**Kick-off: 400 VA control transformer**

Our panel-building customers need a single-phase isolating transformer that feeds contactor coils, valves and lamps from the mains. It is an open type: the cabinet keeps hands and water off it. We plan 20,000 a year. It sells in a price-driven market, so cost weighs heavily.

**Electrical**
- Input 230 V, 50/60 Hz, with settings for mains 5% low and 5% high.
- Output 24 V AC, 400 VA continuous in 40 °C air. Contactors picking up draw 1,200 VA for a moment, mostly reactive.
- The coils accept 20.4 to 26.4 V. Stay inside that from idle to pick-up.
- At most 40 W of heat at full load.
- Safety isolation to IEC 61558-2-6: 3,750 V withstand between input and output, and at least 7 mm of creepage between the windings.

**In the cabinet**
- Existing mounting plates have M5 holes on 90 x 86 mm centres.
- No more than 135 mm in any direction, and no more than 6 kg, so that one fitter can hold it and start the screws.
- Cabinets are shipped with it fitted: allow for 5 g shocks.
- Wires up to 4 mm² go in from the front. The fitter carries a 3.5 mm screwdriver. Connections must never need retightening, and must pass the pull test of IEC 60999-1 (60 N on 4 mm²).
- The earth wire ends in a push-on receptacle for a 6.3 x 0.8 mm blade (IEC 61210). All exposed metal must be bonded to it.

**Later versions**
Other voltages will follow, with up to six connections on each side. The costly tools should serve them too.

**Our shop**
We are a transformer maker. Our winding machines cannot thread wire through a closed ring. Assembly labour is scarce, so every loose part and hand operation counts.

# The design

**What the contactors ask of the copper**

Full load is 400 / 24, just over 16.6 A. Pick-up is 1,200 / 24 = 50 A, and the output must then still hold 20.4 V. Idle output may not pass 26.4 V. That window sets the resistance and leakage of the windings, and the 40 W limit sets the losses. The mechanical cases are 5 g on about 5 kg, and 60 N on any field wire.

**Choosing the iron**

A ring core would waste the least, but our machines cannot wind one. That leaves an E and I core, with the coil wound separately and dropped over the centre leg.

I take EI 120: a 40 mm tongue, 20 x 60 mm windows and a 53 mm stack. Of the larger sizes, EI 150 is 150 mm wide and breaks the 135 mm limit. EI 105 has windows of 17.5 x 52.5 mm. The same wires would need eight primary and four secondary layers there: 8 x 0.93 + 4 x 1.9 + 0.8 of film and tape + 1.8 of tube wall = 17.6 mm, before any tap leads or air. It does not fit.

With 96% of the stack as iron, the tongue has 40 x 53 x 0.96 = 2,035 mm². At 0.63 V per turn and 50 Hz, the flux density is 0.63 / (4.44 x 50 x 0.002035) = 1.39 T, which suits M400-50A sheet of 0.5 mm.

**Turns and wire**

The primary has 383 turns of 0.85 mm wire, tapped at 348 and 365, for 241, 219 and 230 V. Six full layers of 58 turns end exactly at the 219 V tap. The secondary has 40 turns of two 1.8 mm wires in hand, in three layers. Idle output is 230 x 40 / 365 = 25.2 V. Current density is 1.9 / 0.57 = 3.3 A/mm² in the primary and 16.6 / 5.1 = 3.3 A/mm² in the secondary.

Seen from the output, the windings have about 0.065 Ω cold and 0.084 Ω hot. Hot copper loss is 16.6² x 0.084 = 23 W. Iron adds about 12 W (3.7 kg at some 3.3 W/kg).

**One winding over the other**

Two side-by-side chambers would isolate the windings with a plain moulded wall. Their leakage reactance, however, would be about 314 x 4π·10⁻⁷ x 40² x 0.24 m x (20/20) = 0.15 Ω. At 50 A that costs over 6 V on a reactive load, and the contactors might not pull in. With the secondary over the primary, the last factor becomes 4.9/55 and the reactance 0.014 Ω.

The price is a barrier that must also seal the ends. It is 0.4 mm of polyester film in several layers, wider than the bobbin, with feathered edges that turn 7.2 mm up both flanges. The secondary lies in this trough. The surface path to the primary runs over the film's edge and is about 8 mm long.

**One frame out of welds**

Through-bolts would need nuts, sleeves and a frame, all fitted by hand. Instead, the sheets interlock in the die (not yet drawn in the model), the I stack is welded to the outer legs, and the E stack is welded to a foot plate. Seams on outer faces close no turn around the flux. They also bond every sheet to the foot and to an earth tab welded on top. The four 7 mm core holes stay empty.

The foot is 2 mm DC01 steel with its middle raised to 5 mm, which keeps the end seams off the mounting plate. Its slots are 5.8 x 12 mm. At 5 g, 250 N acts 55 mm above the plate. Of the level shocks, a diagonal one is the worst and puts 250 x 55 x 0.71 x (1/86 + 1/90) / 2 = 111 N on one screw. The screw is 16.5 mm from the core's edge. If 40 mm of width bends, the stress is 111 x 16.5 / (40 x 2² / 6) = 69 MPa. Tilted upwards, the same shock gives up to about 79 MPa, against a yield of at least 140 MPa. Sheet of 1.52 mm would see up to 136 MPa, which leaves almost no margin.

**Clamps that follow the wire**

A screw clamp relaxes as copper creeps, and then needs retightening. I use a spring loop of 0.61 mm stainless 301, with a window that pulls the wire against a copper bar. Steel gives the force and copper carries the current. The screwdriver goes in beside the wire, and a ramp leads it against the loop. The chamber's front wall stops the spring after 2.9 mm. I estimate 19 N on a 2.5 mm² wire.

The bar is one tinned strip, 1.21 mm thick, from clamp to solder fork, so the field wire is the only sprung contact. Its tongue is 3.2 mm wide; at a coined groove 3.57 mm² remains, which gives 16.6 / 3.57 = 4.65 A/mm². The fork is 1.7 mm wide and grips the 1.8 mm secondary wires, or a primary lead twisted double, before soldering.

**Terminals by the slice**

A one-piece block needs a new tool for every number of poles. I make one housing, 7.5 mm wide and open on one side, and press slices together on five pegs. The next slice closes each one, and an end cover closes the last. Four orange slices take the mains and two grey ones the 24 V, on opposite sides of the coil.

Each block slides down dovetails on a carrier, and a key on the cover locks it. The carrier's barbed legs snap into the bobbin. The bobbin has ten pockets and six lead slots on each side, so a version with six poles a side needs a new carrier tool, but no new bobbin, housing or cover.

**What 20,000 a year asks of the shapes**

Progressive dies suit the sheets, foot, tab and bars. Two facing E's leave two I's in their windows, so the outline wastes little steel. The foot's slots stay two thicknesses from the bends. The springs are blanked and then looped with an inside radius of four thicknesses. They are not tumbled, because the window's sharp edge must bite the wire.

Bobbin and carriers are moulded in PA6-GF30 V0 for stiffness, housings and covers in PA6 V0. Housings need one slide, for the wire and tool openings. Wire, film, tape, sleeving, resin and label stock are bought.

**Order of assembly**

1. Weld the E stack to the foot and the tab to the I stack.
2. Wind primary, barrier, secondary and outer tape; sleeve and tin the leads.
3. Snap in the carriers, lower the coil over the centre leg, lay on the I stack and weld.
4. Mask the tab and the tinned ends, impregnate and bake.
5. Load bars and springs into the housings, press each block together, slide it down and press on the cover.
6. Press the leads into the forks, solder from below, test and label.

**Check against the brief**

- Output 20.4 to 26.4 V: met. Idle gives 25.2 V, full load 23.8 V hot, and 50 A 25.2 − 50 x 0.084 = 21 V even if the load were resistive.
- Mains settings: met, at 219, 230 and 241 V. 60 Hz: met, as the flux falls to 1.16 T and the reactance is still only 0.016 Ω.
- Heat: to be tested. The sum gives about 35 W, but interlocks and welds may add to the iron loss.
- 40 °C air: to be tested. Over some 0.05 m² at 12 W/m²K, 35 W gives about 58 K of rise, so about 98 °C, against the 120 °C that IEC 61558-1 allows for class B windings.
- Creepage of 7 mm: not yet met. Over the film's edge it is about 8 mm, but a path between the film's layers, from slit to slit, may be shorter. The slits must be staggered from layer to layer until that path too measures 7 mm. Slits further apart lengthen it, but the wider feathers must still fold flat at the coil's corners; trials must settle their width. Withstand of 3,750 V: to be tested on every unit, also for the sleeved primary leads that cross the secondary.
- Size: met, 120 mm wide, 118 mm over the terminals, 119.5 mm high.
- Mass: met, about 5 kg of the 6 allowed (iron 3.7, copper 0.9, the rest some 0.4).
- Fixing holes: met, 5.8 mm slots for M5 on 90 x 86 mm centres. Shock: to be tested. The sum above leaves a factor of 140 / 79 = 1.8 to yield, but the foot hangs on its two end seams, which may concentrate the load.
- Earth blade and bonding: met by design; continuity is tested on every unit.
- Wiring from the front: met. No retightening: not yet met. The spring follows the wire, but at its stop I estimate 1,210 MPa, and it must take no set there. Full-hard 301 yields at about 965 MPa, so a harder temper that still takes the bends must be specified, or the loop reshaped for less stress.
- Wires to 4 mm²: not yet met. A slim blade may open the clamp only about 2.4 mm, which is too tight for stranded 4 mm², some 2.6 mm thick. The housing's ramp and the ledge at its foot must push the blade further, and the spring's loop must be reshaped to make room for them, so that the clamp opens to its 2.9 mm stop; trials must show that thick blades still go in.
- Pull test: to be tested. Friction alone will not hold 60 N; the window's edge and the grooves must key the wire. The secondary carrier's legs see about 80 MPa if both share the pull, too much for a permanent one. Moist PA6-GF30 breaks at some 100 MPa, so the worse leg's share must be worked out, and the legs and their pockets deepened if it comes near that.
- Six connections a side: met by the bobbin, housing and cover tools; the carrier needs a new one.
- Cost and labour: not costed. The 28 pieces besides the windings and the eight soldered leads must be priced and timed before tools are ordered.

I accept some weak spots. The two inner primary leads need pliers. Unused taps are live. Neighbouring poles have only about 4.7 mm of creepage, which is still open: it must be checked against IEC 61558-1, and the housing's partitions extended if it falls short. The unit has no fuse, so the cabinet's breakers must protect it. Their ratings must be worked out, proved in the overload tests of IEC 61558-1 and marked on the unit. A failed unit is replaced whole.

The model below still has the old ramp and spring, and does not settle the film's slits, the creepage between poles or the breaker ratings. These three concern safety, so no unit may be sold before they are settled. Ramp and spring must be right together before the tool for either is cut.

design.py (build123d, millimetres) builds the pieces and their assembly, and ends with product, the parts list, where each made piece names the folder of its shop programs. Its other words: joins: how the copies of a body hold; flexible: thin and springy; order: each copy with the way it comes from, and how far; stands: false if it is held, hung or bolted down; mounted: what a wall, door or bench holds; part_of: the larger machine; in_place: wound, tied or threaded where it sits; yearly: how many are made in a year; spec: the ratings, loads, sizes and flows of such a product; harnesses: wires and cables with their ends, holds and runs, cut to length.

FILE: design.py
"""Open-frame control and safety isolating transformer, 230 V to 24 V, 400 VA."""
from math import cos, radians, sin, tan

from build123d import *


DRAFT = 0.5
SLOPE = 0.009  # the same draft, as a slope
ROOT, LAND = 0.5, 0.5  # how far a rib is sunk in its wall; the least flat at an edge

# Foot plate: slots for M5 screws on 90 x 86 centres
FOOT_W, FOOT_D, FOOT_T, FOOT_R = 120, 104, 2, 1.5
SADDLE_W, SADDLE_H, SADDLE_Y, STEP_ANGLE = 112, 5, 28.9, 45
WING_Y = 34
FIX_X, FIX_Y, SLOT_W, SLOT_L = 90, 86, 5.8, 12

# Core: EI 120 to IEC 60740, tongue 40, windows 20 x 60
CORE_W, STACK, SHEET_T = 120, 53, 0.5
LIMB = CORE_W / 6
WINDOW_H = 3 * LIMB
E_H = LIMB + WINDOW_H
CORE_HOLE, CORE_CHAMFER = 7, 3.5
WELD_R, WELD_DEPTH = 5, 1.5
JOINT_Z = SADDLE_H + E_H
CORE_TOP = JOINT_Z + LIMB

# Earth tab: 6.3 x 0.8 blade to IEC 61210
TAB_T, TAB_R, TAB_W, TAB_H, BLADE_L, TAB_TIP = 0.8, 0.8, 6.3, 10.2, 7.9, 0.9
TAB_HOLE, TAB_HOLE_DOWN, TAB_BEVEL = 1.65, 4.5, 0.15
TAB_FOOT_W, TAB_FOOT_L, TAB_CORNER = 8.5, 7, 0.5
TAB_AT = (-50.8, -20.5, CORE_TOP)

LABEL_W, LABEL_D, LABEL_R, LABEL_T = 85, 40, 2, 0.1

# Bobbin, about its middle: EI 120/53 bore
BORE_PLAY, BORE_R = 0.45, 0.5
BOBBIN_H, FLANGE_T = 59.5, 2.25
COIL_Z = SADDLE_H + LIMB + BOBBIN_H / 2
FLANGE_W, FLANGE_D, FLANGE_R, FLANGE_EDGE = 78, 102, 9, 0.55
TUBE_W, TUBE_D, TUBE_R = 44, 56.6, 1.5
PITCH, POCKETS, LEAD_SLOTS = 7.5, 10, 6
LEAD_SLOT_W, FINGER_R, WING_R = 4, 1.5, 3
RAIL_W, RAIL_Y, RAIL_LOW, RAIL_TOP, RAIL_LIP, RAIL_R = 77, 32.5, 38, 48.5, 0.7, 0.6
POCKET_W, POCKET_D = 6.1, 3
RIB_T, RIB_KNEE, RIB_END, RIB_R = 1.3, 32.3, 46, 3
END_RIB_X, LEDGE_Z = 34.3, 35

# Coil
PRI_TURNS, PRI_WIRE, PRI_BUILD = (0, 348, 365, 383), 0.85, 7.7  # six layers of 58 turns, one of 35, and the taps' leads taped on it
SEC_TURNS, SEC_WIRE, SEC_STRANDS, SEC_BUILD = 40, 1.8, 2, 5.8  # two wires in hand, in layers of 14, 13 and 13 turns
BARRIER_T, CUFF = 0.4, 7.2  # about 8 of creepage over the turned-up edges; the path between the film's layers is not yet settled
WRAP_T, RIPPLE, RIPPLE_W, RIPPLES = 0.4, 0.1, 0.6, 13
ROUNDING = 1.25  # turns pack tighter at the corners than on the faces
COIL_H = BOBBIN_H - 2 * FLANGE_T
SEC_H = COIL_H - 2 * BARRIER_T
SEC_FROM = PRI_BUILD + BARRIER_T
COIL_BUILD = SEC_FROM + SEC_BUILD + WRAP_T
# Leads: the build at which each leaves the coil, its drop under the flange, its rise and its length
PRI_LEADS = [(PRI_WIRE, 0, 75, 26), (PRI_BUILD - PRI_WIRE, 0, 75, 21)]  # the start; taps and finish
SEC_LEADS = [(COIL_BUILD, 6, 65, 18), (COIL_BUILD, 12, 65, 21)]
LEAD_STEP, FORK_ANGLE = 2.9, 30
PRI_VOLTS, PRI_AMPS, HZ = (0, 219, 230, 241), 1.9, 50
SEC_VOLTS, SEC_AMPS, VA = 24, 16.6, 400

# Terminal pieces share one origin: x on the pole, y out from the housing's back, z up from its skirt's edge
TERM_Y, TERM_Z = 38, 84
PRI_POLES, SEC_POLES = 4, 2
TERM_H, TERM_D, TOP_D, SHOULDER_Z, HEEL_Z, TOE_Y, TERM_R = 35.5, 20.8, 14.3, 27.8, 8.3, 17.4, 0.8
SIDE_T, WALL, COVER_T = 1.3, 1.2, 2
OPEN_X = -(PITCH - SIDE_T) / 2
CLOSED_X = OPEN_X + PITCH
MOUTH_X = OPEN_X + PITCH / 2
TOOL_W, TOOL_Y, TOOL_TAPER = 3.9, 3.3, 1
ENTRY_W, ENTRY_L, ENTRY_Y = 5, 7.4, 10.1
THROAT_W, THROAT_L, THROAT_Y = 3.1, 3.2, 11.85  # for wires to 4 mm2
CEILING, KEEPER_Z, STOP_Y, WIRE_FLOOR, SEAT_Z, SPRING_FLOOR = 31, 30.3, 16.2, 19, 14.5, 11.5
RAMP_Z, RAMP_Y, LEDGE_Y, TOOL_FLOOR, BOW_ROOM_Y, BOW_ROOM_Z = 25.5, 2.6, 3.2, 18.6, 2, 16.2
BUTTRESS_X, BUTTRESS_T, SEAT_PLAY, HEAD_PLAY = 1.65, 1.5, 0.05, 0.15
CORING_AT, CORING_D = (18.1, 28.4), 1.6
PEGS, PEG_HOLE = [(6.5, 33), (1.35, 18), (18.6, 25.6), (18.6, 11), (18.9, 2.2)], 1.4
PEG_D, PEG_L, PEG_TIP, PEG_HOLE_L, BOSS_D = 1.5, 1.8, 0.2, 2, 3  # a press fit
RING_AT, RING_D, MARK_DEPTH = (14.6, 28.7), 3.2, 0.3
SIDE_RECESS = [(6.8, 24), (9.2, 27.5), (11, 27.4), (16.5, 25.8), (12.2, 23.6), (10, 19), (8.6, 19.4), (10, 23.4)]
DOVE_NECK, DOVE_W, DOVE_D, DOVE_Z, DOVE_PLAY = 3, 4.6, 1.2, 21, 0.12
KEY_W, KEY_H, KEY_L, KEY_Z, KEY_PLAY = 1.8, 1.7, 5.8, 15.4, 0.2

# Current bar and clamp spring
BAR_T, BAR_R, BAR_W, BAR_Y, BAR_SHOULDER, TONGUE_W, JOG_Z = 1.21, 1, 5.9, 9.55, 26, 3.2, 17
BAR_FACE, BAR_BACK = BAR_Y + BAR_T / 2, BAR_Y - BAR_T / 2
TAG_Y = STOP_Y - SEAT_PLAY - BAR_T / 2
TAG_W, TAG_Z, TAG_TOP = 5.1, 3, 12
FORK_W, FORK_L, FORK_MOUTH = 1.7, 5.5, 0.5  # grips a 1.8 wire, or a primary lead twisted double
SPRING_T, SPRING_R, SPRING_W, WAIST_LEAN, KNEE_LEAN = 0.61, 2.45, 5.9, 10, 17  # 19 N on a wire of 2.5 mm2; 28 N and 1210 MPa at the stop
BOW_Z, WAIST_Z, LEG_TOP, CLAMP_Z, CLAMP_TIP = 12, 20, 27.3, 29.5, 13.3  # shut, the tip covers the throat
GROOVES, GROOVE_L, GROOVE_W, GROOVE_D = (28.3, 25.9), 1.5, 0.5, 0.2
WINDOW_W, WINDOW_L, PINCH, PRELOAD = 3.5, 4.5, 0.04, 6
SPRING_Y = BAR_BACK - SPRING_T / 2
WINDOW_Y = BAR_FACE - PINCH - WINDOW_L / 2

# Carrier
DECK_Z = COIL_Z + RAIL_TOP - TERM_Z
DECK_T, DECK_Y, BACK_T, CARRIER_END, CARRIER_Z = 2.8, -9.5, 2.6, 0.3, 6.4
GUSSET_T, GUSSET_TOP_T, GUSSET_Y, GUSSET_DROP, INSET = 1.2, 0.9, -9.3, 3, 0.1
RAIL_FACE = RAIL_Y - TERM_Y
POCKET_FACE = TUBE_D / 2 + POCKET_D - TERM_Y
LEG_W, LEG_TIP_T, LEG_PLAY, BARB, BARB_W, BARB_L, BARB_PLAY = 5.9, 1.4, 0.1, 0.4, 3.2, 2.6, 0.2
BARB_Z = COIL_Z + RAIL_LOW - BARB_PLAY - TERM_Z
LEG_Y = POCKET_FACE - LEG_PLAY
CHEEK_LEAD, CHEEK_LEAD_L = 0.8, 3.5


def row(count):
    """The middles of so many poles, pockets or slots."""
    return [(k - (count - 1) / 2) * PITCH for k in range(count)]


def both_sides(half):
    """A closed outline from its right half."""
    return [*half, *[(-x, y) for x, y in reversed(half)]]


def formed(points, thickness, radius):
    """The section of a strip that is bent along these points of its middle line."""
    with BuildSketch(mode=Mode.PRIVATE) as section:
        with BuildLine():
            FilletPolyline(*points, radius=radius + thickness / 2)
        trace(line_width=thickness)
    return section.sketch


def foot_line():
    low, high = FOOT_T / 2, SADDLE_H - FOOT_T / 2
    return both_sides([(FOOT_D / 2, low), (SADDLE_Y + (high - low) / tan(radians(STEP_ANGLE)), low), (SADDLE_Y, high)])


def make_foot_plate():
    with BuildPart() as foot:
        with BuildSketch(Plane.YZ):
            add(formed(foot_line(), FOOT_T, FOOT_R))
        extrude(amount=FOOT_W / 2, both=True)
        with BuildSketch() as plan:
            Rectangle(SADDLE_W, FOOT_D)
            with GridLocations(0, FOOT_D / 2 + WING_Y, 1, 2):
                Rectangle(FOOT_W, FOOT_D / 2 - WING_Y)
            fillet(plan.vertices(), FOOT_R)
            with GridLocations(FIX_X, FIX_Y, 2, 2):
                SlotOverall(SLOT_L, SLOT_W, rotation=90, mode=Mode.SUBTRACT)
        extrude(amount=SADDLE_H, mode=Mode.INTERSECT)
    return foot.part


def make_e_stack():
    with BuildPart() as stack:
        with BuildSketch(Plane.XZ) as sheet:
            Rectangle(CORE_W, E_H, align=(Align.CENTER, Align.MIN))
            chamfer(sheet.vertices().group_by(Axis.Y)[0], CORE_CHAMFER)
            with Locations((0, LIMB + WINDOW_H / 2)), GridLocations(3 * LIMB, 0, 2, 1):
                Rectangle(LIMB, WINDOW_H, mode=Mode.SUBTRACT)
            with Locations((0, LIMB / 2)), GridLocations(CORE_W - LIMB, 0, 2, 1):
                Circle(CORE_HOLE / 2, mode=Mode.SUBTRACT)
            with Locations((0, E_H)), GridLocations(CORE_W + 2 * (WELD_R - WELD_DEPTH), 0, 2, 1):
                Circle(WELD_R, mode=Mode.SUBTRACT)  # groove for the TIG seam
        extrude(amount=STACK / 2, both=True)
    return stack.part


def make_i_stack():
    with BuildPart() as stack:
        with BuildSketch(Plane.XZ):
            Rectangle(CORE_W, LIMB, align=(Align.CENTER, Align.MIN))
            with Locations((0, LIMB / 2)), GridLocations(CORE_W - LIMB, 0, 2, 1):
                Circle(CORE_HOLE / 2, mode=Mode.SUBTRACT)
            with GridLocations(CORE_W + 2 * (WELD_R - WELD_DEPTH), 0, 2, 1):
                Circle(WELD_R, mode=Mode.SUBTRACT)
        extrude(amount=STACK / 2, both=True)
    return stack.part


def tab_line():
    return [(TAB_FOOT_L, TAB_T / 2), (0, TAB_T / 2), (0, TAB_H)]


def make_earth_tab():
    shoulder = TAB_H - BLADE_L
    with BuildPart() as tab:
        with BuildSketch(Plane.YZ):
            add(formed(tab_line(), TAB_T, TAB_R))
        extrude(amount=TAB_FOOT_W / 2, both=True)
        with BuildSketch(Plane.XZ) as face:
            Polygon(*both_sides([(TAB_FOOT_W / 2, 0), (TAB_FOOT_W / 2, shoulder), (TAB_W / 2, shoulder), (TAB_W / 2, TAB_H)]), align=None)
            chamfer(face.vertices().group_by(Axis.Y)[-1], TAB_TIP)
            with Locations((0, TAB_H - TAB_HOLE_DOWN)):
                Circle(TAB_HOLE / 2, mode=Mode.SUBTRACT)
        extrude(amount=TAB_FOOT_L, both=True, mode=Mode.INTERSECT)
        with BuildSketch(Plane.YZ):  # lead-in on both faces
            Polygon((TAB_T / 2, TAB_H - TAB_TIP), (TAB_T / 2, TAB_H), (TAB_T / 2 - TAB_BEVEL, TAB_H), align=None)
            mirror(about=Plane.YZ)
        extrude(amount=TAB_W / 2, both=True, mode=Mode.SUBTRACT)
        fillet(tab.edges().filter_by(Axis.Z).group_by(Axis.Y)[-1], TAB_CORNER)
    return tab.part


def make_label():
    with BuildPart() as label:
        with BuildSketch():
            RectangleRounded(LABEL_W, LABEL_D, LABEL_R)
        extrude(amount=LABEL_T)
    return label.part


def wedge(width, start, end, slope=SLOPE, radius=0):
    """A drafted strip along y, which narrows from its start."""
    with BuildSketch(mode=Mode.PRIVATE) as shape:
        Polygon(*both_sides([(width / 2, start), (width / 2 - slope * (end - start), end)]), align=None)
        if radius:
            fillet(shape.vertices().group_by(Axis.Y)[-1], radius)
    return shape.sketch


def core_room():
    """What the bobbin leaves free for the tongue and the I stack."""
    with BuildPart(mode=Mode.PRIVATE) as room:
        with BuildSketch():
            RectangleRounded(2 * LIMB + BORE_PLAY, STACK + BORE_PLAY, BORE_R)
        extrude(amount=RAIL_TOP + 2 * RAIL_LIP, both=True, taper=-DRAFT)
    return room.part


def pocket_rail():
    """The row of pockets for a carrier, with its back wall and ribs."""
    back, base = TUBE_D / 2, BOBBIN_H / 2 - FLANGE_T / 2
    face = (STACK + BORE_PLAY) / 2 + base * tan(radians(DRAFT))
    top = RAIL_TOP + RAIL_LIP
    flange = BOBBIN_H / 2 - SLOPE * RIB_END
    with BuildPart(mode=Mode.PRIVATE) as rail:
        with BuildSketch(Plane.XY.offset(base)):
            with Locations(*[(x, 0) for x in (*row(POCKETS - 1), -END_RIB_X, END_RIB_X)]):
                add(wedge(RIB_T, back, RIB_END))
        extrude(amount=RAIL_LOW - base)
        with BuildSketch(Plane.YZ) as slope:
            Polygon((RIB_END, flange), (RIB_END, RAIL_LOW), (RAIL_Y, RAIL_LOW), (RAIL_Y, RIB_KNEE), align=None)
            fillet(slope.vertices().sort_by_distance((RAIL_Y, RIB_KNEE, 0))[0], RIB_R)
        extrude(amount=RAIL_W / 2, both=True, mode=Mode.SUBTRACT)
        with BuildSketch(Plane.YZ):
            Polygon((face, base), (back, base), (back, top), (face + (top - base) * tan(radians(DRAFT)), top), align=None)
        extrude(amount=RAIL_W / 2, both=True)
        with BuildSketch(Plane.XZ.offset(-back)):  # ledges under the end pockets
            end = RAIL_W / 2 - INSET
            Polygon((END_RIB_X, LEDGE_Z), (end, LEDGE_Z), (end, RAIL_LOW), (end - WALL, RAIL_LOW), (end - WALL, LEDGE_Z + WALL), (END_RIB_X, LEDGE_Z + WALL), align=None)
            mirror(about=Plane.YZ)
        extrude(amount=-POCKET_D - WALL / 2)
        with BuildSketch(Plane.XY.offset(RAIL_LOW)):
            add(wedge(RAIL_W, back, RAIL_Y, radius=RAIL_R))
        extrude(amount=RAIL_TOP - RAIL_LOW)
        with BuildSketch(Plane.XY.offset(RAIL_LOW)):
            with Locations(*[(x, back + POCKET_D / 2) for x in row(POCKETS)]):
                Rectangle(POCKET_W, POCKET_D)
        extrude(amount=top - RAIL_LOW, taper=-DRAFT, mode=Mode.SUBTRACT)
    return rail.part


def make_bobbin():
    level = (BOBBIN_H - FLANGE_T) / 2
    with BuildPart() as bobbin:
        with BuildSketch(Plane.YZ), GridLocations(0, 2 * level, 1, 2):
            add(wedge(FLANGE_T, 0, FLANGE_D / 2), rotation=-90)
        extrude(amount=FLANGE_W / 2, both=True)
        with BuildSketch():
            add(wedge(FLANGE_W, 0, FLANGE_D / 2, radius=FLANGE_R))
        extrude(amount=BOBBIN_H, both=True, mode=Mode.INTERSECT)
        fillet([e for e in bobbin.edges() if e.center().Z < 0 and e.center().Y > 1 and e.length > FLANGE_T], FLANGE_EDGE)
        with BuildSketch(mode=Mode.PRIVATE) as fingers:
            Rectangle(2 * FLANGE_W, FLANGE_D)
            with Locations(*[(x, 0) for x in row(LEAD_SLOTS)]):
                add(wedge(LEAD_SLOT_W, TUBE_D / 2, FLANGE_D / 2, -SLOPE), mode=Mode.SUBTRACT)
            tips = fingers.vertices().group_by(Axis.Y)[-1].sort_by(Axis.X)
            fillet(tips[2:-2], FINGER_R)
            fillet([v for v in fingers.vertices() if v.center() in (tips[1].center(), tips[-2].center())], WING_R)
        with BuildSketch(Plane.XY.offset(level)):  # lead slots between round-ended fingers
            Rectangle(FLANGE_W, FLANGE_D)
            add(fingers.sketch, mode=Mode.SUBTRACT)
        extrude(amount=FLANGE_T, both=True, mode=Mode.SUBTRACT)
        with BuildSketch():
            add(wedge(TUBE_W, 0, TUBE_D / 2, radius=TUBE_R))
        extrude(amount=level, both=True)
        add(pocket_rail())
        add(core_room(), mode=Mode.SUBTRACT)
        mirror(about=Plane.XZ)
    return bobbin.part


def round_tube(build):
    """The coil's outline at this build over the tube."""
    with BuildSketch(mode=Mode.PRIVATE) as shape:
        RectangleRounded(TUBE_W + 2 * build, TUBE_D + 2 * build, TUBE_R + ROUNDING * build)
    return shape.sketch


def layer(start, build, height):
    with BuildPart(mode=Mode.PRIVATE) as coil:
        with BuildSketch():
            add(round_tube(start + build))
            add(round_tube(start), mode=Mode.SUBTRACT)
        extrude(amount=height / 2, both=True)
    return coil.part


def make_primary_winding():
    return layer(0, PRI_BUILD, COIL_H)


def make_barrier():
    """Feathered film, wider than the bobbin: its edges turn up both flanges and stand out past the secondary, which lies in the trough."""
    with BuildPart() as film:
        add(layer(PRI_BUILD, BARRIER_T, COIL_H))
        with Locations(*[(0, 0, end * (COIL_H - BARRIER_T) / 2) for end in (-1, 1)]):
            add(layer(PRI_BUILD, CUFF, BARRIER_T))
    return film.part


def make_secondary_winding():
    return layer(SEC_FROM, SEC_BUILD, SEC_H)


def make_outer_wrap():
    """Tape, which sinks in a little between the turns under it."""
    start, step = SEC_FROM + SEC_BUILD, SEC_H / RIPPLES
    with BuildPart() as wrap:
        add(layer(start, WRAP_T, SEC_H))
        with Locations(*[(0, 0, k * step - SEC_H / 2) for k in range(1, RIPPLES)]):
            add(layer(start + WRAP_T - RIPPLE, WRAP_T, RIPPLE_W), mode=Mode.SUBTRACT)
    return wrap.part


def dovetail(play=0):
    """A tapered dovetail, which slides down to the floor of its groove."""
    with BuildPart(mode=Mode.PRIVATE) as tail:
        with BuildSketch(Plane.XY.offset(DOVE_Z)):
            Polygon(*both_sides([(DOVE_W / 2 - play, play - DOVE_D), (DOVE_NECK / 2 - play, 0), (DOVE_NECK / 2 - play, DOVE_D / 4)]), align=None)
        extrude(amount=TERM_H - DOVE_Z, taper=-DRAFT)
    return tail.part


def keyway(play=KEY_PLAY):
    """Half in the carrier and half in a housing, which backs the end cover's key closely."""
    with BuildPart(mode=Mode.PRIVATE) as way:
        with BuildSketch(Plane.YZ.offset(OPEN_X - COVER_T)), Locations((0, KEY_Z)):
            Rectangle(KEY_W + 2 * play, KEY_H + 2 * play)
        extrude(amount=COVER_T + KEY_L + KEY_PLAY, taper=DRAFT)
    return way.part


def carrier_leg():
    """A tapered leg, stiff at its root against a pull on the wires; a rib on its face ends in the barb."""
    tip = BARB_Z - BARB_L
    lean = SLOPE * (DECK_Z - tip)
    back = LEG_Y - LEG_TIP_T
    with BuildPart(mode=Mode.PRIVATE) as leg:
        for z, width, rear, front in ((DECK_Z, LEG_W, DECK_Y, LEG_Y), (tip, LEG_W - 2 * lean, back, LEG_Y - lean)):
            with BuildSketch(Plane.XY.offset(z)), Locations((0, rear)):
                Rectangle(width, front - rear, align=(Align.CENTER, Align.MIN))
        loft(ruled=True)
        with BuildSketch(Plane.YZ):
            Polygon((LEG_Y - ROOT, DECK_Z), (LEG_Y - ROOT, tip), (LEG_Y - lean, tip), (POCKET_FACE + BARB, BARB_Z - BARB), (POCKET_FACE + BARB, BARB_Z),
                    (LEG_Y + SLOPE * (DECK_Z - BARB_Z), BARB_Z), (LEG_Y, DECK_Z), align=None)
        extrude(amount=BARB_W / 2, both=True)
    return leg.part


def gusset(top):
    with BuildPart(mode=Mode.PRIVATE) as rib:
        for z, width, reach in ((DECK_Z + DECK_T, GUSSET_T, GUSSET_Y), (top, GUSSET_TOP_T, -BACK_T - LAND)):
            with BuildSketch(Plane.XY.offset(z)), Locations((0, reach)):
                Rectangle(width, ROOT - BACK_T - reach, align=(Align.CENTER, Align.MIN))
        loft()
    return rib.part


def cheek():
    """Bears on the rail's face; its lead-in draws the carrier home while the barbs bend the legs."""
    with BuildPart(mode=Mode.PRIVATE) as rib:
        with BuildSketch(Plane.XY.offset(DECK_Z)), Locations((0, RAIL_FACE)):
            Rectangle(GUSSET_T, ROOT - BACK_T - RAIL_FACE, align=(Align.CENTER, Align.MIN))
        extrude(amount=DECK_Z - BARB_Z, dir=(0, 0, -1), taper=DRAFT)
        with BuildSketch(Plane.YZ):
            Polygon((RAIL_FACE, BARB_Z), (RAIL_FACE + CHEEK_LEAD, BARB_Z), (RAIL_FACE, BARB_Z + CHEEK_LEAD_L), align=None)
        extrude(amount=GUSSET_T, both=True, mode=Mode.SUBTRACT)
    return rib.part


def carrier(poles):
    width = poles * PITCH + 2 * CARRIER_END
    end = width / 2 - GUSSET_T / 2 - INSET
    ribs = [-end, *row(poles - 1), end]
    with BuildPart() as part:
        with BuildSketch(Plane.XY.offset(DECK_Z)) as back:
            Rectangle(width, BACK_T, align=(Align.CENTER, Align.MAX))
        extrude(amount=TERM_H - DECK_Z, taper=DRAFT)
        extrude(back.sketch, amount=DECK_Z - CARRIER_Z, dir=(0, 0, -1), taper=DRAFT)
        with BuildSketch(Plane.XY.offset(DECK_Z)):  # deck, with a window over each barb
            Rectangle(width, -DECK_Y, align=(Align.CENTER, Align.MAX))
            with Locations(*[(x, LEG_Y) for x in row(poles)]):
                Rectangle(BARB_W, RAIL_FACE - LEG_Y, align=(Align.CENTER, Align.MIN), mode=Mode.SUBTRACT)
        extrude(amount=DECK_T, taper=DRAFT)
        for k, x in enumerate(ribs):
            add(Pos(x, 0) * gusset(TERM_H if k % 2 else TERM_H - GUSSET_DROP))
        with Locations(*[(x, 0) for x in ribs]):
            add(cheek())
        with Locations(*[(x, 0) for x in row(poles)]):
            add(carrier_leg())
            add(dovetail(), mode=Mode.SUBTRACT)
        add(Pos(row(poles)[0], 0) * keyway(), mode=Mode.SUBTRACT)
    return part.part


def make_primary_carrier():
    return carrier(PRI_POLES)


def make_secondary_carrier():
    return carrier(SEC_POLES)


def terminal_outline():
    with BuildSketch(mode=Mode.PRIVATE) as side:
        Polygon((0, HEEL_Z), (TOE_Y, 0), (TERM_D, 0), (TERM_D, SHOULDER_Z), (TOP_D, TERM_H), (0, TERM_H), align=None)
        fillet([v for v in side.vertices() if v.X > 0 and v.Y > HEEL_Z], TERM_R)
    return side.sketch


def chamber():
    """The housing's hollow. A ramp in its back wall leads the screwdriver against the spring and down to a ledge,
    a buttress before the bar takes that push, and the wall at STOP_Y ends the spring's travel."""
    behind, before, skirt, front = BAR_BACK - SEAT_PLAY, BAR_FACE + SEAT_PLAY, TERM_D - WALL, STOP_Y + WALL
    floor, bow = SPRING_FLOOR - WALL, BAR_BACK + HEAD_PLAY
    under_skirt = [(-WALL, floor), (-WALL, -WALL), (skirt, -WALL), (skirt, PEGS[2][1]), (front, PEGS[2][1]), (front, SEAT_Z), (bow + WALL, SEAT_Z), (bow + WALL, floor)]
    ramp = [(WALL, CEILING), (WALL, RAMP_Z), (RAMP_Y, TOOL_FLOOR), (LEDGE_Y, TOOL_FLOOR), (LEDGE_Y, TOOL_FLOOR - LAND)]
    bow_room = [(BOW_ROOM_Y, BOW_ROOM_Z), (BOW_ROOM_Y, SPRING_FLOOR), (bow, SPRING_FLOOR), (bow, JOG_Z), (BAR_FACE, JOG_Z)]
    wire_pocket = [(BAR_FACE, WIRE_FLOOR), (STOP_Y, WIRE_FLOOR), (STOP_Y, CEILING)]
    keeper = [(behind, CEILING), (behind, KEEPER_Z), (behind - WALL, KEEPER_Z), (behind - WALL, CEILING)]
    with BuildPart(mode=Mode.PRIVATE) as hollow:
        with BuildSketch(Plane.YZ.offset(OPEN_X)):
            Polygon(*under_skirt, align=None)
            Polygon(*ramp, *bow_room, *wire_pocket, *keeper, align=None)
            add(formed([(BAR_Y, BAR_SHOULDER), *bar_line()[1:]], BAR_T + 2 * SEAT_PLAY, BAR_R - SEAT_PLAY))  # the draft wedges the bar in this seat
            with Locations(CORING_AT):
                Circle(CORING_D / 2)
            with Locations(*PEGS[2:]):
                Circle(BOSS_D / 2, mode=Mode.SUBTRACT)
            with Locations((before, WIRE_FLOOR)):
                Rectangle(BUTTRESS_T, BAR_SHOULDER - WIRE_FLOOR, align=Align.MIN, mode=Mode.SUBTRACT)
        extrude(amount=PITCH - SIDE_T, taper=DRAFT)
        with BuildSketch(Plane.YZ.offset(OPEN_X)), Locations((BAR_Y, WIRE_FLOOR)):  # the wire passes beside the buttress
            Rectangle(THROAT_L, CLAMP_Z - WIRE_FLOOR, align=Align.MIN)
        extrude(amount=BUTTRESS_X - OPEN_X, taper=DRAFT)
    return hollow.part


def make_terminal_housing():
    with BuildPart() as housing:
        with BuildSketch(Plane.YZ.offset(OPEN_X)):
            add(terminal_outline())
        extrude(amount=PITCH, taper=DRAFT)
        add(chamber(), mode=Mode.SUBTRACT)
        with BuildSketch(Plane.XY.offset(TERM_H)), Locations((MOUTH_X, ENTRY_Y)):  # wire entry
            SlotOverall(ENTRY_L, ENTRY_W, rotation=90)
        with BuildSketch(Plane.XY.offset(CEILING - HEAD_PLAY)), Locations((0, THROAT_Y)):
            SlotOverall(THROAT_L, THROAT_W, rotation=90)
        loft(mode=Mode.SUBTRACT)
        with BuildSketch(Plane.XY.offset(TERM_H)), Locations((MOUTH_X, TOOL_Y)):  # opening for a 3.5 screwdriver
            Rectangle(TOOL_W, TOOL_W)
        extrude(amount=TERM_H - CEILING + HEAD_PLAY, dir=(0, 0, -1), taper=TOOL_TAPER, mode=Mode.SUBTRACT)
        add(dovetail(DOVE_PLAY))
        add(keyway(SEAT_PLAY), mode=Mode.SUBTRACT)
        with BuildSketch(Plane.YZ.offset(OPEN_X)), Locations(*PEGS):
            Circle(PEG_D / 2)
        extrude(amount=-PEG_L)
        chamfer(housing.edges().group_by(Axis.X)[0], PEG_TIP)
        with BuildSketch(Plane.YZ.offset(CLOSED_X)), Locations(*PEGS):
            Circle(PEG_HOLE / 2)
        extrude(amount=-PEG_HOLE_L, mode=Mode.SUBTRACT)
        with BuildSketch(Plane.YZ.offset(CLOSED_X)):
            Polygon(*SIDE_RECESS, align=None)
            with Locations(RING_AT):
                Circle(RING_D / 2)
                Circle(RING_D / 4, mode=Mode.SUBTRACT)
        extrude(amount=-MARK_DEPTH, mode=Mode.SUBTRACT)
    return housing.part


def make_end_cover():
    with BuildPart() as cover:
        with BuildSketch(Plane.YZ.offset(OPEN_X)):
            add(terminal_outline())
        extrude(amount=COVER_T, dir=(-1, 0, 0), taper=DRAFT)
        with BuildSketch(Plane.YZ.offset(OPEN_X)), Locations(*PEGS):
            Circle(PEG_HOLE / 2)
        extrude(amount=-COVER_T, mode=Mode.SUBTRACT)
        with BuildSketch(Plane.YZ.offset(OPEN_X)) as key, Locations((0, KEY_Z)):  # locks the block on its carrier
            Rectangle(KEY_W, KEY_H)
        extrude(amount=KEY_L, taper=DRAFT)
        extrude(key.sketch, amount=SIDE_T, dir=(-1, 0, 0), taper=DRAFT)
        with BuildSketch(Plane.YZ.offset(OPEN_X - COVER_T)), Locations(RING_AT):
            Circle(RING_D / 2)
        extrude(amount=MARK_DEPTH, mode=Mode.SUBTRACT)
    return cover.part


def bar_line():
    return [(BAR_Y, CEILING - HEAD_PLAY), (BAR_Y, JOG_Z), (TAG_Y, JOG_Z), (TAG_Y, TAG_Z)]


def make_current_bar():
    """One strip from the tongue in the spring's window to the fork in which the winding's lead is soldered."""
    gap = FORK_W / 2
    with BuildPart() as bar:
        with BuildSketch(Plane.YZ):
            add(formed(bar_line(), BAR_T, BAR_R))
        extrude(amount=BAR_W / 2, both=True)
        with BuildSketch(Plane.XZ):
            Polygon(*both_sides([(gap, TAG_Z + 2 * FORK_MOUTH), (gap + FORK_MOUTH, TAG_Z), (TAG_W / 2, TAG_Z), (TAG_W / 2, TAG_TOP - BAR_T), (BAR_W / 2, TAG_TOP),
                                 (BAR_W / 2, BAR_SHOULDER), (TONGUE_W / 2, BAR_SHOULDER), (TONGUE_W / 2, CEILING)]), align=None)
            with Locations((0, TAG_Z)):
                SlotOverall(2 * FORK_L, FORK_W, rotation=90, mode=Mode.SUBTRACT)
        extrude(amount=TERM_D, both=True, mode=Mode.INTERSECT)
        with BuildSketch(Plane.XZ.offset(-BAR_FACE)), Locations(*[(0, z) for z in GROOVES]):  # coined, to key the wire
            Rectangle(GROOVE_L, GROOVE_W)
        extrude(amount=GROOVE_D, mode=Mode.SUBTRACT)
    return bar.part


def spring_line():
    back = SPRING_Y - (SPRING_R + SPRING_T / 2) * (1 + tan(radians(45 + WAIST_LEAN / 2)))  # the bow is one arc
    waist = back + (WAIST_Z - BOW_Z) * tan(radians(WAIST_LEAN))
    knee = waist - (CLAMP_Z - WAIST_Z) * tan(radians(KNEE_LEAN))
    return [(SPRING_Y, LEG_TOP), (SPRING_Y, BOW_Z), (back, BOW_Z), (waist, WAIST_Z), (knee, CLAMP_Z), (CLAMP_TIP, CLAMP_Z)]


def make_clamp_spring():
    """A loop that lies on the bar's back; the far edge of its window pulls the wire against the bar's face."""
    with BuildPart() as spring:
        with BuildSketch(Plane.YZ):
            add(formed(spring_line(), SPRING_T, SPRING_R))
        extrude(amount=SPRING_W / 2, both=True)
        with BuildSketch(Plane.XY.offset(CLAMP_Z)), Locations((0, WINDOW_Y)):
            RectangleRounded(WINDOW_W, WINDOW_L, (WINDOW_W - TONGUE_W) / 2)
        extrude(amount=SPRING_T, both=True, mode=Mode.SUBTRACT)
    return spring.part


FRONT, REAR = Rot(Z=180) * Pos(0, TERM_Y, TERM_Z), Pos(0, TERM_Y, TERM_Z)
POLES = [FRONT * Pos(-x, 0) for x in row(PRI_POLES)] + [REAR * Pos(-x, 0) for x in row(SEC_POLES)]

if __name__ == "__main__":
    housing, cover = make_terminal_housing(), make_end_cover()
    bar, spring = make_current_bar(), make_clamp_spring()
    coil = Location((0, 0, COIL_Z))
    assembly = Compound(children=[
        Location((0, 0, 0)) * make_foot_plate(),  # Foot plate-1
        Location((0, 0, SADDLE_H)) * make_e_stack(),  # E stack-1
        Location((0, 0, JOINT_Z)) * make_i_stack(),  # I stack-1
        Location(TAB_AT) * make_earth_tab(),  # Earth tab-1
        Location((0, 0, CORE_TOP)) * make_label(),  # Label-1
        coil * make_bobbin(),  # Bobbin-1
        coil * make_primary_winding(),  # Primary winding-1
        coil * make_barrier(),  # Barrier-1
        coil * make_secondary_winding(),  # Secondary winding-1
        coil * make_outer_wrap(),  # Outer wrap-1
        FRONT * make_primary_carrier(),  # Primary carrier-1
        REAR * make_secondary_carrier(),  # Secondary carrier-1
        *[pole * housing for pole in POLES[:PRI_POLES]],  # Primary terminal housing
        *[pole * housing for pole in POLES[PRI_POLES:]],  # Secondary terminal housing
        *[pole * bar for pole in POLES],  # Current bar
        *[pole * spring for pole in POLES],  # Clamp spring
        POLES[PRI_POLES - 1] * cover,  # Primary end cover-1
        POLES[-1] * cover,  # Secondary end cover-1
    ])

UP = [0, 0, 1]
ORANGE, GREY, FILM, VARNISHED = "#f07c48 plastic", "#a9adb0 plastic", "#d6c28c plastic", "#84867a varnish"
LAYERS = ["Primary winding", "Barrier", "Secondary winding", "Outer wrap"]
BLOCKS = [("Primary", range(1, PRI_POLES + 1), -1), ("Secondary", range(PRI_POLES + 1, len(POLES) + 1), 1)]  # side, pole numbers, way out along y


def block_joins(side, poles, out):
    """Housings and cover are pressed on each other's pegs; the block sits in the carrier's dovetails, locked by the cover's key."""
    slices = [*[f"{side} terminal housing-{k + 1}" for k in range(len(poles))], f"{side} end cover-1"]
    return [[f"{side} carrier-1", "Bobbin-1", "snap"],
            *[[outer, inner, "press"] for inner, outer in zip(slices, slices[1:])],
            *[[f"Clamp spring-{n}", f"Current bar-{n}", "clamp"] for n in poles]]


def block_order(side, poles, out):
    steps, open_side = [], [-out, 0, 0]
    for k, n in enumerate(poles):
        steps += [{"put": [f"{side} terminal housing-{k + 1}"], "from": open_side, "travel": 10},
                  {"group": f"clamp {n}", "steps": [{"put": [f"Current bar-{n}"]}, {"put": [f"Clamp spring-{n}"], "from": UP, "travel": 20}]},
                  {"put": [f"@clamp {n}"], "from": open_side, "travel": 12}]
    return [{"group": f"{side} block", "steps": steps}, {"put": [f"@{side} block"], "from": UP, "travel": 40},
            {"put": [f"{side} end cover-1"], "from": open_side, "travel": 12}]


def lead(n, strand=0):
    """A winding's own wire, sleeved, led up through a slot of the flange, pressed into its bar's fork and soldered there from below."""
    pole, primary = POLES[n - 1], n <= PRI_POLES
    build, drop, rise, length = PRI_LEADS[n > 1] if primary else SEC_LEADS[strand]
    side = "Primary" if primary else "Secondary"

    def point(y, z):
        return list((pole * Pos(0, y, z)).position)

    def way(angle):
        return list(Vector(point(cos(radians(angle)), sin(radians(angle)))) - pole.position)

    ends = {"coil": {"on": f"{side} winding-1", "by": "lead", "at": point(TUBE_D / 2 + build - TERM_Y, COIL_Z + COIL_H / 2 - drop - TERM_Z), "out": way(rise)},
            "fork": {"on": f"Current bar-{n}", "by": "solder", "at": point(TAG_Y - BAR_T / 2, TAG_Z + FORK_L - FORK_W / 2 - strand * LEAD_STEP), "out": way(180 + FORK_ANGLE)}}
    net = f"PRI {PRI_VOLTS[n - 1]}V" if primary else f"SEC {SEC_VOLTS * (n - PRI_POLES - 1)}V"
    wire = ["AWG20 PTFE black", PRI_AMPS] if primary else ["2.5 mm2 PTFE black", SEC_AMPS / SEC_STRANDS]
    return {"name": f"Lead {n}.{strand + 1}", "after": f"{side} end cover-1", "ends": ends, "runs": [["coil", length, "fork"]], "wires": [[net, "coil.1", "fork.1", *wire]]}


product = {
    "name": "Control and safety isolating transformer 230 V / 24 V, 400 VA",
    "yearly": 20000,
    "pieces": {
        "Foot plate": {"folder": "foot_plate", "material": "steel DC01", "finish": "#857b6c varnish"},
        "E stack": {"folder": "e_stack", "material": "electrical steel M400-50A", "finish": VARNISHED},
        "I stack": {"folder": "i_stack", "material": "electrical steel M400-50A", "finish": VARNISHED},
        "Earth tab": {"folder": "earth_tab", "material": "steel DC01", "finish": "brass"},
        "Label": {"folder": "label", "material": "polyester film", "finish": "#fbfbee plastic"},
        "Bobbin": {"folder": "bobbin", "material": "PA6-GF30 V0", "finish": "#e6d293 plastic"},
        "Primary winding": {"folder": "primary_winding", "material": "copper winding", "finish": "copper"},
        "Barrier": {"folder": "barrier", "material": "insulation winding", "finish": FILM},
        "Secondary winding": {"folder": "secondary_winding", "material": "copper winding", "finish": "copper"},
        "Outer wrap": {"folder": "outer_wrap", "material": "insulation winding", "finish": "black plastic"},
        "Primary carrier": {"folder": "primary_carrier", "material": "PA6-GF30 V0", "finish": "#8f8d8a plastic"},
        "Secondary carrier": {"folder": "secondary_carrier", "material": "PA6-GF30 V0", "finish": "#8f8d8a plastic"},
        "Primary terminal housing": {"folder": "terminal_housing", "material": "PA6 V0", "finish": ORANGE},
        "Secondary terminal housing": {"folder": "terminal_housing", "material": "PA6 V0", "finish": GREY},
        "Primary end cover": {"folder": "end_cover", "material": "PA6 V0", "finish": ORANGE},
        "Secondary end cover": {"folder": "end_cover", "material": "PA6 V0", "finish": GREY},
        "Current bar": {"folder": "current_bar", "material": "copper ETP", "finish": "tin"},
        "Clamp spring": {"folder": "clamp_spring", "material": "stainless spring steel 301", "finish": "stainless steel", "flexible": True},
    },
    "joins": [
        ["E stack-1", "Foot plate-1", "weld"],  # TIG, across the sheets at both ends of the saddle
        ["I stack-1", "E stack-1", "weld"],  # TIG, across the sheets on both outer legs
        ["Earth tab-1", "I stack-1", "weld"],  # TIG, along the heel of its bare foot
        ["Label-1", "I stack-1", "glue"],
        ["Bobbin-1", "E stack-1", "glue"],
        ["Primary winding-1", "Bobbin-1", "glue"],
        ["Barrier-1", "Primary winding-1", "glue"],
        ["Secondary winding-1", "Barrier-1", "glue"],
        ["Outer wrap-1", "Secondary winding-1", "glue"],
        *[join for block in BLOCKS for join in block_joins(*block)],
    ],
    "order": [
        {"put": ["Foot plate-1"]},
        {"put": ["E stack-1"], "from": UP, "travel": 20},
        {"group": "coil", "steps": [
            {"put": ["Bobbin-1"]},
            *[{"put": [f"{name}-1"], "in_place": "wound"} for name in LAYERS],
            {"put": ["Primary carrier-1", "Secondary carrier-1"], "from": UP, "travel": 20}]},
        {"put": ["@coil"], "from": UP, "travel": 70},
        {"group": "yoke", "steps": [{"put": ["I stack-1"]}, {"put": ["Earth tab-1"], "from": UP, "travel": 10}]},
        {"put": ["@yoke"], "from": UP, "travel": 40},  # then welded, impregnated with the tab and the leads' tinned ends masked, and baked
        *[step for block in BLOCKS for step in block_order(*block)],
        {"put": ["Label-1"], "from": UP, "travel": 20},
    ],
    "harnesses": [lead(n, strand) for (side, poles, out), strands in zip(BLOCKS, (1, SEC_STRANDS)) for n in poles for strand in range(strands)],
    "spec": {"volts": PRI_VOLTS[2], "amps": PRI_AMPS, "hz": HZ, "watts": VA, "watts_lost": 35, "cooling": "AN", "ip": 0, "grams": 5000,
             "loads": [{"on": f"Current bar-{len(POLES)}", "newtons": 60, "way": UP}],  # the pull on a wire of 4 mm2 to IEC 60999-1
             "mates": [["E stack-1", "EI core 120"], ["Bobbin-1", "EI bobbin 120"], ["Foot plate-1", "holes 90 x 86"], ["Earth tab-1", "tab 6.3 x 0.8"]]},
    "part_of": "control cabinet",  # open frame: the cabinet is its guard
    "stands": False,
    "mounted": ["Foot plate-1"],
}
